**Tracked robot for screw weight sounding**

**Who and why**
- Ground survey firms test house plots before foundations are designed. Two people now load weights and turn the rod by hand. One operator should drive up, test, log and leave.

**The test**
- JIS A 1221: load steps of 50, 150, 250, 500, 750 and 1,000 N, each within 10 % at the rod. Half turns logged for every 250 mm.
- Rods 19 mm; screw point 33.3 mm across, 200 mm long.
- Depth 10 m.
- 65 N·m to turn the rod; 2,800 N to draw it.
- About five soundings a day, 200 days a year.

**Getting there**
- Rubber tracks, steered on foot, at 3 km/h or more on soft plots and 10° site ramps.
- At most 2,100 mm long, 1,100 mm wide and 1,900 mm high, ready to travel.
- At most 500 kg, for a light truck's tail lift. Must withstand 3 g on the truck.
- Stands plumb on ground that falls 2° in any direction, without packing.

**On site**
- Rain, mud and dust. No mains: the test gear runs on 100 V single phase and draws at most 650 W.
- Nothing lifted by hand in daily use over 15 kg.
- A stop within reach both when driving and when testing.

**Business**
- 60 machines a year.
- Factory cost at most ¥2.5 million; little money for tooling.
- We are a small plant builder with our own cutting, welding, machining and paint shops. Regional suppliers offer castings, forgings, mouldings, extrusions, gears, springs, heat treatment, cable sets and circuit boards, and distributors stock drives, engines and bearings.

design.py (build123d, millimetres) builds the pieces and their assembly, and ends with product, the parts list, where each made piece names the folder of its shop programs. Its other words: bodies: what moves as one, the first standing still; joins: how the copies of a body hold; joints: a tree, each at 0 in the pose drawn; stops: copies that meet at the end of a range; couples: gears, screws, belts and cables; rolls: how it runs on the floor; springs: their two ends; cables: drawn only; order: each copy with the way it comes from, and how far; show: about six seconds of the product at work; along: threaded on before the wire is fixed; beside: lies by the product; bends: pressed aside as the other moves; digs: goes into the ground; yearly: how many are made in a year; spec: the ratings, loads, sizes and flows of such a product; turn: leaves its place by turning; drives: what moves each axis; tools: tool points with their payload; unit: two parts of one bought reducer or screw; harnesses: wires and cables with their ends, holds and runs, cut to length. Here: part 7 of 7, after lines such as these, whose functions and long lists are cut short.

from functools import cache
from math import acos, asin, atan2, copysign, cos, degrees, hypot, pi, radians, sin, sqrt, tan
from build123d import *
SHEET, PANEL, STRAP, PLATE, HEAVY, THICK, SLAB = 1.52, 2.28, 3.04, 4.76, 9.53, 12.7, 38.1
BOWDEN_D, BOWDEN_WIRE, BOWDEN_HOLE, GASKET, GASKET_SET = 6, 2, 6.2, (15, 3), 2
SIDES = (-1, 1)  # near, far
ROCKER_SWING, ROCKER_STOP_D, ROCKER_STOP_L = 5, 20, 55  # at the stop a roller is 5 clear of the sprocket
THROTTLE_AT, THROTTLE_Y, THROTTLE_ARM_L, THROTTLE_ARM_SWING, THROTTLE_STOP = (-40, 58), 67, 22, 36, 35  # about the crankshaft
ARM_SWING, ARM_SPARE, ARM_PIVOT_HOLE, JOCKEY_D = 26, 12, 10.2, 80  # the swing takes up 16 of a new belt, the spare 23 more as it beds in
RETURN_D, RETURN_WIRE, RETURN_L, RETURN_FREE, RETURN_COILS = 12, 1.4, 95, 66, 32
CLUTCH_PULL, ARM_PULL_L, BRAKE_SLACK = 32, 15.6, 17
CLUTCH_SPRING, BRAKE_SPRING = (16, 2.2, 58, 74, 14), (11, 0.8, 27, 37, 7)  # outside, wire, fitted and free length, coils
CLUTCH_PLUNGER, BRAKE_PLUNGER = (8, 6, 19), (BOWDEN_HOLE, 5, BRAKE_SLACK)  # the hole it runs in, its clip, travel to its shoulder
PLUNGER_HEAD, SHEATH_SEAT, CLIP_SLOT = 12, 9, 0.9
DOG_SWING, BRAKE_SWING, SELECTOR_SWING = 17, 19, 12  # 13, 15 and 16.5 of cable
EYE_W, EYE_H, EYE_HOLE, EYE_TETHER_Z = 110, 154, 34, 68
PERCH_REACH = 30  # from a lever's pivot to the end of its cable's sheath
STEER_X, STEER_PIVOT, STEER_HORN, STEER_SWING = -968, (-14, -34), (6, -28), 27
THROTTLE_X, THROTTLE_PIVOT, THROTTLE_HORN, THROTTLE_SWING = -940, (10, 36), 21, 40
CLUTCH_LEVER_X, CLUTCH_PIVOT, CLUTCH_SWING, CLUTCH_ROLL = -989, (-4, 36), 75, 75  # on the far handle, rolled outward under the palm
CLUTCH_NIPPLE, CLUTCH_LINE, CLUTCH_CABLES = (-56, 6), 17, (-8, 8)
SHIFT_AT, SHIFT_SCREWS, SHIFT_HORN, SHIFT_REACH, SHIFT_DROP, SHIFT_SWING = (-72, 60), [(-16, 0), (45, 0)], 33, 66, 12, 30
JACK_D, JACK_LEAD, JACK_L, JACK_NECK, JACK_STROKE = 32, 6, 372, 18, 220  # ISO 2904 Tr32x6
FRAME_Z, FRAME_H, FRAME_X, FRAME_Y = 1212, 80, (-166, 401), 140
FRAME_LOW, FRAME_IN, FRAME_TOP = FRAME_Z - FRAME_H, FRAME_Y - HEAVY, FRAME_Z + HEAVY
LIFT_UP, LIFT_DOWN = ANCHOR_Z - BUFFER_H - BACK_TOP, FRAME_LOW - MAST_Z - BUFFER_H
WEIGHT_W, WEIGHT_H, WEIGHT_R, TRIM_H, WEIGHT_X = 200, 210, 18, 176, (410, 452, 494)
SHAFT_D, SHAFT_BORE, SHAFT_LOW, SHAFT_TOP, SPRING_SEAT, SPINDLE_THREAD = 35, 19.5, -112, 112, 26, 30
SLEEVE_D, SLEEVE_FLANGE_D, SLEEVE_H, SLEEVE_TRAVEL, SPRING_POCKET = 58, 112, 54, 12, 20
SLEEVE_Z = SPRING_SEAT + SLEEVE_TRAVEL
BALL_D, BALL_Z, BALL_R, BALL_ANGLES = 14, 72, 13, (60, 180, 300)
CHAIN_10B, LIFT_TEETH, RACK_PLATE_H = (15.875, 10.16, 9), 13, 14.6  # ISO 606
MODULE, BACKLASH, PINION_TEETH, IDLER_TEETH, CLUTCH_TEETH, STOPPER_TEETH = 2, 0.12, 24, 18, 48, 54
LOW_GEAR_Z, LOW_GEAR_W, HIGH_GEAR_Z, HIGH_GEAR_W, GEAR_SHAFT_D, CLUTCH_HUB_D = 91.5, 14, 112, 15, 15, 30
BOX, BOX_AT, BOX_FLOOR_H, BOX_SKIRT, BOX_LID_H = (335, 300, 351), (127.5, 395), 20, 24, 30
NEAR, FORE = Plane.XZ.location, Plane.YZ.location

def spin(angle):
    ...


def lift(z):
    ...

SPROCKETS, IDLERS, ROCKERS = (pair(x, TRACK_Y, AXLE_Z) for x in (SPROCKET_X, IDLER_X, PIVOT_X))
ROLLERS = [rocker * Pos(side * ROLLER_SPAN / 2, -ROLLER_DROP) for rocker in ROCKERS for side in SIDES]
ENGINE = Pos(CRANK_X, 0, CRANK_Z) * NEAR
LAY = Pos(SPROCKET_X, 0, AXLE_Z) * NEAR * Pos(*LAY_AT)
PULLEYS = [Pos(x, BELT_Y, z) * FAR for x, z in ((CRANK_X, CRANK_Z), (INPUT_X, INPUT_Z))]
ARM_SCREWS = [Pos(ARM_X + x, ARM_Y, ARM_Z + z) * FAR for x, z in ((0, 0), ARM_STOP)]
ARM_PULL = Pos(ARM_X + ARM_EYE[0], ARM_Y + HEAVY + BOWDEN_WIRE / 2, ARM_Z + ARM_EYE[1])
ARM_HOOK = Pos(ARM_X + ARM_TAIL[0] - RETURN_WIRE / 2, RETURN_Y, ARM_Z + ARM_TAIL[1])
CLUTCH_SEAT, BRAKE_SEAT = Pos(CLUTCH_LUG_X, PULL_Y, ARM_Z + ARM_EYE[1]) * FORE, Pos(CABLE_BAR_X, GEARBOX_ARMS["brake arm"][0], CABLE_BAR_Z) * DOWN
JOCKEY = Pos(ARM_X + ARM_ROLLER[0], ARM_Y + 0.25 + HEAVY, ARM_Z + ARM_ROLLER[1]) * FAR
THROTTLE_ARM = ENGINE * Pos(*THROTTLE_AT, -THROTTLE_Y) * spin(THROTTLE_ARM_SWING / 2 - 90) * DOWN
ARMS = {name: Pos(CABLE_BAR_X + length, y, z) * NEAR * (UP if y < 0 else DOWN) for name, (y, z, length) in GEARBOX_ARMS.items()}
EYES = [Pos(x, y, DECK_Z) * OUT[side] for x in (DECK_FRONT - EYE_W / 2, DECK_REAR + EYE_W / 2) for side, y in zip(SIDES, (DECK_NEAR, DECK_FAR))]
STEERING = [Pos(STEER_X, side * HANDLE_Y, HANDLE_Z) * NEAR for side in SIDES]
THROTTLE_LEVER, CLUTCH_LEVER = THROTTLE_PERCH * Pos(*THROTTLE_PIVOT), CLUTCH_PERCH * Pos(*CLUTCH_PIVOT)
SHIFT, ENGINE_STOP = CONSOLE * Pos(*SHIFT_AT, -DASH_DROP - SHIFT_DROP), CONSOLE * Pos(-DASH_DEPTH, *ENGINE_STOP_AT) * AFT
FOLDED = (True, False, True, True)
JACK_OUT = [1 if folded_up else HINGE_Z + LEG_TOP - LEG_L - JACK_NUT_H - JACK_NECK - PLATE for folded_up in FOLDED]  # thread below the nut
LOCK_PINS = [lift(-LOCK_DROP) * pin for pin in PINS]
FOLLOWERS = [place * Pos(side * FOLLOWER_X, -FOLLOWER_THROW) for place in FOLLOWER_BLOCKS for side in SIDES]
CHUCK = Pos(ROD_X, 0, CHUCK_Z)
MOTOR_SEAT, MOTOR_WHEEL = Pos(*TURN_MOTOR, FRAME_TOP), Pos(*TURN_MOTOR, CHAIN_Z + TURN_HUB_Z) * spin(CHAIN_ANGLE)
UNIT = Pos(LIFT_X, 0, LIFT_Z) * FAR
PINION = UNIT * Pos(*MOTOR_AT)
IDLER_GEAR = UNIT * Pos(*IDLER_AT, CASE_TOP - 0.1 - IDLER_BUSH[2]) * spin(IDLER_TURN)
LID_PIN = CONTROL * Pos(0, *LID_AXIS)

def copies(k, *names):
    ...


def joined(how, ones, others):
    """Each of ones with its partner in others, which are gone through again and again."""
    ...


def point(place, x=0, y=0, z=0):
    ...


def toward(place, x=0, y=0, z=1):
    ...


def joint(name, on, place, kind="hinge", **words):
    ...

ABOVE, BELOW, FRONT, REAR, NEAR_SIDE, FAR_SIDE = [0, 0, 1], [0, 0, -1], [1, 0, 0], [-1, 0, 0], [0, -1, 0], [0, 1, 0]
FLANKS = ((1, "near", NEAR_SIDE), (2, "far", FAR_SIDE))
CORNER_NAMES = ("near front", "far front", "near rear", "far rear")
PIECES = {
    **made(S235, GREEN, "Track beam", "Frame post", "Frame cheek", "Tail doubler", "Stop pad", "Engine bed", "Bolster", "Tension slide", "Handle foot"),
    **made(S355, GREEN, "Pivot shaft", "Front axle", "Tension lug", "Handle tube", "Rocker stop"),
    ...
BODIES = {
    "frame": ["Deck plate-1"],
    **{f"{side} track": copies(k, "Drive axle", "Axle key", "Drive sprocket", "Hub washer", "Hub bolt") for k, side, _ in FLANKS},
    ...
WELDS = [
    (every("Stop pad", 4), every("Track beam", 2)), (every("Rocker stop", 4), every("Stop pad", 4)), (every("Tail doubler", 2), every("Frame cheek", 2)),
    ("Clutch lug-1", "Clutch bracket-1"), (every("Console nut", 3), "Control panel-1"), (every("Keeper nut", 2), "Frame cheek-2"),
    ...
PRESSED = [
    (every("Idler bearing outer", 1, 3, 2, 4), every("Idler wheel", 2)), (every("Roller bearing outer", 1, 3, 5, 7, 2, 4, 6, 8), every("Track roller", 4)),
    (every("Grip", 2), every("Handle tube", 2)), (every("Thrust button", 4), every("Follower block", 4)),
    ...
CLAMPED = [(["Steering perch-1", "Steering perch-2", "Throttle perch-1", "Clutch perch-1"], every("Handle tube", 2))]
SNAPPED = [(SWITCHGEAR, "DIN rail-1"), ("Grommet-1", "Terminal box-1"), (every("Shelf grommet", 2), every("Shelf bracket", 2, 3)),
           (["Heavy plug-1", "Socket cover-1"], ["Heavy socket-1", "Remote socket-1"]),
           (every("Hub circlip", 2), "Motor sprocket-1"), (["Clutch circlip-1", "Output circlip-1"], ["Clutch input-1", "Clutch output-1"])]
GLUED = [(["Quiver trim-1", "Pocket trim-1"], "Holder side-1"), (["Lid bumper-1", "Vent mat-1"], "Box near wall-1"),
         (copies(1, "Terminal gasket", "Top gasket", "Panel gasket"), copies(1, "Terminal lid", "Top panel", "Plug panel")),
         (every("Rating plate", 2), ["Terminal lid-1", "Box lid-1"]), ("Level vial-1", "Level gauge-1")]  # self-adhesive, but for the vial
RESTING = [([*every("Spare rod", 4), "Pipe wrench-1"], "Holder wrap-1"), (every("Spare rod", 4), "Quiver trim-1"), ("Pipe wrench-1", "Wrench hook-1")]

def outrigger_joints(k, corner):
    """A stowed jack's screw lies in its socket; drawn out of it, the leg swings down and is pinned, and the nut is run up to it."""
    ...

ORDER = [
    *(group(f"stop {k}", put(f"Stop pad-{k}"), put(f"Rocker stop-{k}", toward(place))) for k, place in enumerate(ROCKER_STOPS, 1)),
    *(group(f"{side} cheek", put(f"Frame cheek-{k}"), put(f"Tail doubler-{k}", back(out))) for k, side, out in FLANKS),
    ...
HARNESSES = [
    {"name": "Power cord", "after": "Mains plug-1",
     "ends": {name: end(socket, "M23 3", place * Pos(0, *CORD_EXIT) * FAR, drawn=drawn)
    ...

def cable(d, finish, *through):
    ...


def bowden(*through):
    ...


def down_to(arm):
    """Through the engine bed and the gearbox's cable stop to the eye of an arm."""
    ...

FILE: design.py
def from_clutch_lever(z, name, seat, spring, eye, *via):
    """A sheath from the perch to its plunger, and the wire in it from the lever to the eye of its arm."""
    sheath = [("frame", point(CLUTCH_LEVER, PERCH_REACH, CLUTCH_LINE, z), FRONT), ("frame", (-865, 272 - z, 770), (0.3, 0, -1)), ("frame", (-850, 235 - z, 640), (0.1, -0.7, -1)),
              *via, (f"{name} plunger", point(seat, z=SHEATH_SEAT - PLUNGER_HEAD - spring[2]), toward(seat))]
    nipple = ("clutch lever", point(CLUTCH_LEVER * spin(-CLUTCH_SWING), *CLUTCH_NIPPLE, z), toward(CLUTCH_LEVER, 1, -1, 0))
    return bowden(*sheath), cable(BOWDEN_WIRE, "steel", nipple, *sheath, (f"{name} arm", eye, toward(seat)))


CABLES = [
    *(bowden((f"{name} steering", point(perch * Pos(*STEER_PIVOT), *STEER_HORN), FRONT), ("frame", point(perch * Pos(*STEER_PIVOT), PERCH_REACH, STEER_HORN[1]), FRONT),
             ("frame", (-845, side * 195, 695), (1, -side * 0.7, -1.2)), ("frame", (-785, side * 95, 560), (0.3, -side * 0.4, -1)), *down_to(f"{name} steering arm"))
      for side, name, perch in zip(SIDES, ("near", "far"), STEERING)),
    *from_clutch_lever(CLUTCH_CABLES[0], "clutch", CLUTCH_SEAT, CLUTCH_SPRING, point(ARM_PULL, -3), ("frame", (-825, 120, 470), (0.5, -0.5, -1))),
    *from_clutch_lever(CLUTCH_CABLES[1], "brake", BRAKE_SEAT, BRAKE_SPRING, down_to("brake arm")[-1][1], ("frame", (-810, 20, 500), (0.2, -1, -0.45)), down_to("brake arm")[0]),
    bowden(("throttle lever", point(THROTTLE_LEVER, 0, THROTTLE_HORN), FRONT), ("frame", point(THROTTLE_LEVER, PERCH_REACH, THROTTLE_HORN), FRONT),
           ("frame", (-830, -265, 790), (1, 0, -0.7)), ("frame", (-725, -245, 680), (0.2, 0.1, -1)),
           ("frame", (-740, -150, 575), (-0.2, 1, -0.5)), ("frame", (-755, 10, 530), FAR_SIDE),
           ("frame", point(ENGINE * Pos(*THROTTLE_AT), -THROTTLE_STOP, THROTTLE_ARM_L, -THROTTLE_Y), FRONT), ("throttle arm", point(THROTTLE_ARM, -THROTTLE_ARM_L), FRONT)),
    bowden(("shift lever", point(SHIFT, 0, -SHIFT_HORN), FRONT), ("frame", point(SHIFT, SHIFT_REACH, -SHIFT_HORN), FRONT),
           ("frame", (-772, -10, 590), (0, -0.5, -1)), *down_to("selector arm")),
    *(cable(1.5, "steel", ("frame", point(eye, 0, EYE_TETHER_Z, HEAVY), toward(eye)),
            ("frame", point(eye, 0, 0, 45), BELOW), (f"{corner} pin", point(pin, 0, -24, -9), toward(pin)))
      for eye, pin, corner in zip(EYES, LOCK_PINS, CORNER_NAMES)),
]

CLIMB = 360 / (LIFT_TEETH * CHAIN_10B[0])  # degrees of the sprocket for each mm of lift
STOWED = [corner for corner, folded_up in zip(CORNER_NAMES, FOLDED) if folded_up]
JACK_DROP = max(JACK_OUT) - min(JACK_OUT)
WEIGHT_GAPS = [WEIGHT_X[0] - FRAME_X[1], *(ahead - x - SLAB for x, ahead in zip(WEIGHT_X, WEIGHT_X[1:])), 21]  # the last is to the hangers' hooks


def at_corners(corners, name, value):
    return {f"{corner} {name}": value for corner in corners}


product = {
    "name": "Tracked screw weight sounding robot",
    "yearly": 60,
    "pieces": PIECES,
    "bodies": BODIES,
    "joins": [join for how, pairs in (("weld", WELDS), ("press", PRESSED), ("clamp", CLAMPED), ("snap", SNAPPED), ("glue", GLUED), ("rests", RESTING))
              for ones, others in pairs for join in joined(how, ones, others)],
    "joints": [
        joint("lift", "frame", lift(FRAME_Z), "slide", range=[-LIFT_DOWN, LIFT_UP]),
        joint("chuck", "lift", CHUCK),
        joint("sleeve", "chuck", CHUCK * lift(BALL_Z), "slide", range=[-SLEEVE_TRAVEL, 0]),
        joint("turn motor", "lift", MOTOR_WHEEL),
        joint("climber", "lift", UNIT), joint("output shaft", "lift", UNIT * lift(LOW_GEAR_Z)), joint("pinion", "lift", PINION * lift(LOW_GEAR_Z)),
        joint("idler gear", "lift", IDLER_GEAR), joint("clutch input", "lift", UNIT * lift(HIGH_GEAR_Z)),
        *(joint(f"follower {k}", "lift", place) for k, place in enumerate(FOLLOWERS, 1)),
        *(joint(f"{side} {name}", "frame", places[k - 1], axis=FAR_SIDE) for name, places in (("track", SPROCKETS), ("idler", IDLERS)) for k, side, _ in FLANKS),
        *(joint(f"{side} rocker", "frame", ROCKERS[k - 1], axis=FAR_SIDE, range=[-ROCKER_SWING, ROCKER_SWING], holds_by="load") for k, side, _ in FLANKS),
        *(joint(f"roller {k}", f"{FLANKS[k > 2][1]} rocker", place, axis=FAR_SIDE) for k, place in enumerate(ROLLERS, 1)),
        joint("crank", "frame", PULLEYS[0]), joint("gearbox input", "frame", PULLEYS[1]), joint("lay gear", "frame", LAY, axis=FAR_SIDE),
        joint("clutch lever", "frame", CLUTCH_LEVER, range=[0, CLUTCH_SWING], holds_by="hand"),
        joint("clutch arm", "frame", ARM_SCREWS[0], range=[0, ARM_SWING]), joint("jockey", "clutch arm", JOCKEY),
        joint("clutch plunger", "frame", CLUTCH_SEAT, "slide", range=[0, CLUTCH_PLUNGER[2]]), joint("brake plunger", "frame", BRAKE_SEAT, "slide", range=[0, BRAKE_SLACK]),
        joint("brake arm", "frame", ARMS["brake arm"], axis=FAR_SIDE, range=[0, BRAKE_SWING]),
        *(joint(f"{side} steering", "frame", STEERING[k - 1] * Pos(*STEER_PIVOT), axis=FAR_SIDE, range=[0, STEER_SWING], holds_by="hand") for k, side, _ in FLANKS),
        *(joint(f"{side} steering arm", "frame", ARMS[f"{side} steering arm"], axis=FAR_SIDE, range=[0, DOG_SWING]) for _, side, _ in FLANKS),
        joint("throttle lever", "frame", THROTTLE_LEVER, axis=FAR_SIDE, range=[0, THROTTLE_SWING], holds_by=["Throttle perch-1", "Throttle lever-1"]),
        joint("throttle arm", "frame", THROTTLE_ARM, range=[0, THROTTLE_ARM_SWING]),
        joint("shift lever", "frame", SHIFT, axis=BELOW, range=[-SHIFT_SWING, SHIFT_SWING], holds_by=["Shift base-1", "Shift lever-1"]),
        joint("selector arm", "frame", ARMS["selector arm"], axis=FAR_SIDE, range=[-SELECTOR_SWING, SELECTOR_SWING]),
        *(one for k, corner in enumerate(CORNER_NAMES, 1) for one in outrigger_joints(k, corner)),
        # The weights only hang by their handles on the two hooks, and are lifted off
        *(joint(f"weight {k}", "lift", Pos(x, 0, FRAME_TOP) * FORE, "slide", range=[-WEIGHT_GAPS[k - 1], WEIGHT_GAPS[k]], lifts_off=True)
          for k, x in enumerate(WEIGHT_X, 1)),
        # The lid's hinges swing 266 degrees, but on the shelf the mast stands in the way: it is slid off its pins and put back on shut
        joint("lid", "frame", LID_PIN, "turn-slide", axis=FRONT, range={"slide": [0, BOX[0]], "turn": [-19, 0]}, comes_out=True),
    ],
    "stops": [
        {"joint": "lift", "at": -LIFT_DOWN, "between": ["Striker-1", "Buffer-1"]}, {"joint": "lift", "at": LIFT_UP, "between": ["Striker-2", "Buffer-3"]},
        {"joint": "sleeve", "at": 0, "between": ["Chuck sleeve-1", "Chuck collar-1"]},
              {"joint": "sleeve", "at": -SLEEVE_TRAVEL, "between": ["Chuck sleeve-1", "Chuck shaft-1"]},
        {"joint": "lid.turn", "at": 0, "between": ["Box lid-1", "Lid bumper-1"]},
        {"joint": "clutch arm", "at": 0, "between": ["Clutch arm-1", "Arm screw-2"]},
        *({"joint": f"{side} rocker", "at": swing, "between": [f"Rocker plate-{2 * k - 1}", f"Rocker stop-{k + ahead}"]}
          for k, side, _ in FLANKS for swing, ahead in ((ROCKER_SWING, 0), (-ROCKER_SWING, 2))),
    ],
    "couples": [
        {"follows": "climber", "drive": "lift", "ratio": CLIMB, "between": ["Lift sprocket-1", "Rack chain-1"]},
        {"follows": "output shaft", "drive": "climber", "ratio": 5, "between": ["Reducer hub-1", "Reducer shaft-1"], "unit": True},
        # This is the train in lifting: the motor runs backward, the freewheel locks and the powder clutch is off.
        # In sounding the motor runs forward, the freewheel overruns and the clutch slips; its current, trimmed by the load cell, sets how much weight it takes off the rod
        {"follows": "pinion", "drive": "output shaft", "ratio": -1, "between": ["Stopper gear-1", "Output gear-1"]},
        {"follows": "idler gear", "drive": "pinion", "ratio": -PINION_TEETH / IDLER_TEETH, "between": ["Idler gear-1", "Pinion shaft-1"]},
        {"follows": "clutch input", "drive": "idler gear", "ratio": -IDLER_TEETH / CLUTCH_TEETH, "between": ["Clutch gear-1", "Idler gear-1"]},
        {"follows": "turn motor", "drive": "chuck", "between": ["Motor sprocket-1", "Chuck sprocket-1"], "belt": "Chuck chain-1"},
        *({"follows": f"{side} idler", "drive": f"{side} track", "between": copies(k, "Idler wheel", "Drive sprocket"), "belt": f"Track-{k}"} for k, side, _ in FLANKS),
        {"follows": "gearbox input", "drive": "crank", "between": ["Input pulley-1", "Engine pulley-1"], "belt": "Vee belt-1"},
        {"follows": "lay gear", "drive": "gearbox input", "ratio": -1 / 5.6, "between": ["Lay gear-1", "Input shaft-1"], "unit": True},
        # This is the train in forward gear, straight ahead; the dogs and the brake shoes that the gearbox's arms work are inside it
        *({"follows": f"{side} track", "drive": "lay gear", "ratio": -1 / 5, "between": [f"Drive axle-{k}", "Lay gear-1"], "unit": True} for k, side, _ in FLANKS),
        # Held down, the clutch lever first swings the clutch arm and bottoms the brake's plunger, then squeezes the clutch's spring and lifts the brake.
        *({"follows": arm, "drive": lever, "ratio": ratio, "cable": True} for arm, lever, ratio in (
            ("clutch arm", "clutch lever", ARM_SWING / CLUTCH_SWING), ("brake arm", "clutch lever", BRAKE_SWING / CLUTCH_SWING),
            ("clutch plunger", "clutch lever", (CLUTCH_PULL - ARM_PULL_L) / CLUTCH_SWING), ("brake plunger", "clutch lever", BRAKE_SLACK / CLUTCH_SWING),
            ("throttle arm", "throttle lever", THROTTLE_ARM_SWING / THROTTLE_SWING), ("selector arm", "shift lever", SELECTOR_SWING / SHIFT_SWING),
            *((f"{side} steering arm", f"{side} steering", DOG_SWING / STEER_SWING) for _, side, _ in FLANKS))),
    ],
    "bends": [["Vee belt-1", "Jockey roller-1"]],
    "springs": [{"copy": "Sleeve spring-1", "from": ["chuck", point(CHUCK, z=SPRING_SEAT)], "to": ["sleeve", point(CHUCK, z=SLEEVE_Z + SPRING_POCKET)]},
                {"copy": "Return spring-1", "from": ["clutch arm", point(ARM_HOOK)], "to": ["frame", point(ARM_HOOK, -RETURN_L)]},
                *({"copy": f"{name} spring-1", "from": ["frame", point(seat)], "to": [f"{name.lower()} plunger", point(seat, z=-spring[2])]}
                  for name, seat, spring in (("Clutch", CLUTCH_SEAT, CLUTCH_SPRING), ("Brake", BRAKE_SEAT, BRAKE_SPRING)))],
    "harnesses": HARNESSES,
    "cables": CABLES,

    "drives": [
        # These are the lift's ratings in drawing rods, at 60 Hz; the inverter's torque limit sets the peak. At 120 Hz (LIFT_FAST) it runs 78 mm/s with half the pull
        {"joint": "lift", "by": ["Lift motor-1", "Lift motor hub-1"], "rated": 4000, "peak": 4800, "speed": 39, "brake": True},
        {"joint": "chuck", "by": ["Turn motor-1", "Turn motor shaft-1"], "rated": 65, "peak": 98, "speed": 150, "brake": False},  # 1.27 N m x 60 x 0.85, 25 rpm
        # The operator works the engine, not the controller. The brake is the gearbox's, and either stop button earths the ignition
        {"joint": "crank", "by": ["Engine-1", "Crankshaft-1"], "rated": 6.9, "peak": 7.3, "speed": 21600, "brake": True},  # 125 N m at each track, 3.6 km/h
    ],
    "tools": [{"on": "Chuck shaft-1", "at": point(CHUCK, z=BALL_Z), "payload_kg": 23}],  # a string of 14 rods
    "order": ORDER,
    "rolls": {"along": FRONT, "wheels": [[f"{side} track", f"Drive sprocket-{k}"] for k, side, _ in FLANKS], "driven_by": "far track"},
    "show": [
        {"move": {**at_corners(CORNER_NAMES, "pin.slide", 45), **at_corners(STOWED, "clamp", 360)}, "seconds": 0.2},
        {"move": {"far front leg": -90, **at_corners(STOWED, "jack.slide", 140), "shift lever": SHIFT_SWING, "throttle lever": THROTTLE_SWING}, "seconds": 0.5},
        {"move": {"clutch lever": CLUTCH_SWING}, "seconds": 0.2},
        {"move": {"crank": 7200}, "seconds": 1.3},
        {"move": {"clutch lever": 0, "throttle lever": 0}, "seconds": 0.2},
        {"move": {"far front leg": 0, **at_corners(STOWED, "leg", 90), "shift lever": 0}, "seconds": 0.6},
        {"move": {**at_corners(CORNER_NAMES, "pin.slide", 0), **at_corners(STOWED, "jack.slide", JACK_DROP), **at_corners(STOWED, "nut", 360 * JACK_DROP / JACK_LEAD)},
         "seconds": 0.6},
        {"move": {"lift": -180}, "seconds": 0.8},
        {"move": {"lift": -660, "chuck": -900}, "seconds": 2, "steady": True},
        {"move": {"lift": 0}, "seconds": 1.2},
    ],
    "beside": ["Ground pad-1"],
    "digs": ["Screw point-1", "Short rod-1", "Rod-1"],
    "spec": {"grams": 375000,
             "volts": 100, "watts": 650,
             "loads": [{"on": "Chuck shaft-1", "newtons": 1000, "way": ABOVE, "at": point(CHUCK, z=BALL_Z)}, {"joint": "chuck", "newton_metres": 65},
                       {"on": "Chuck shaft-1", "newtons": 2800, "way": BELOW, "at": point(CHUCK, z=BALL_Z)}]},  # drawing the rods
}
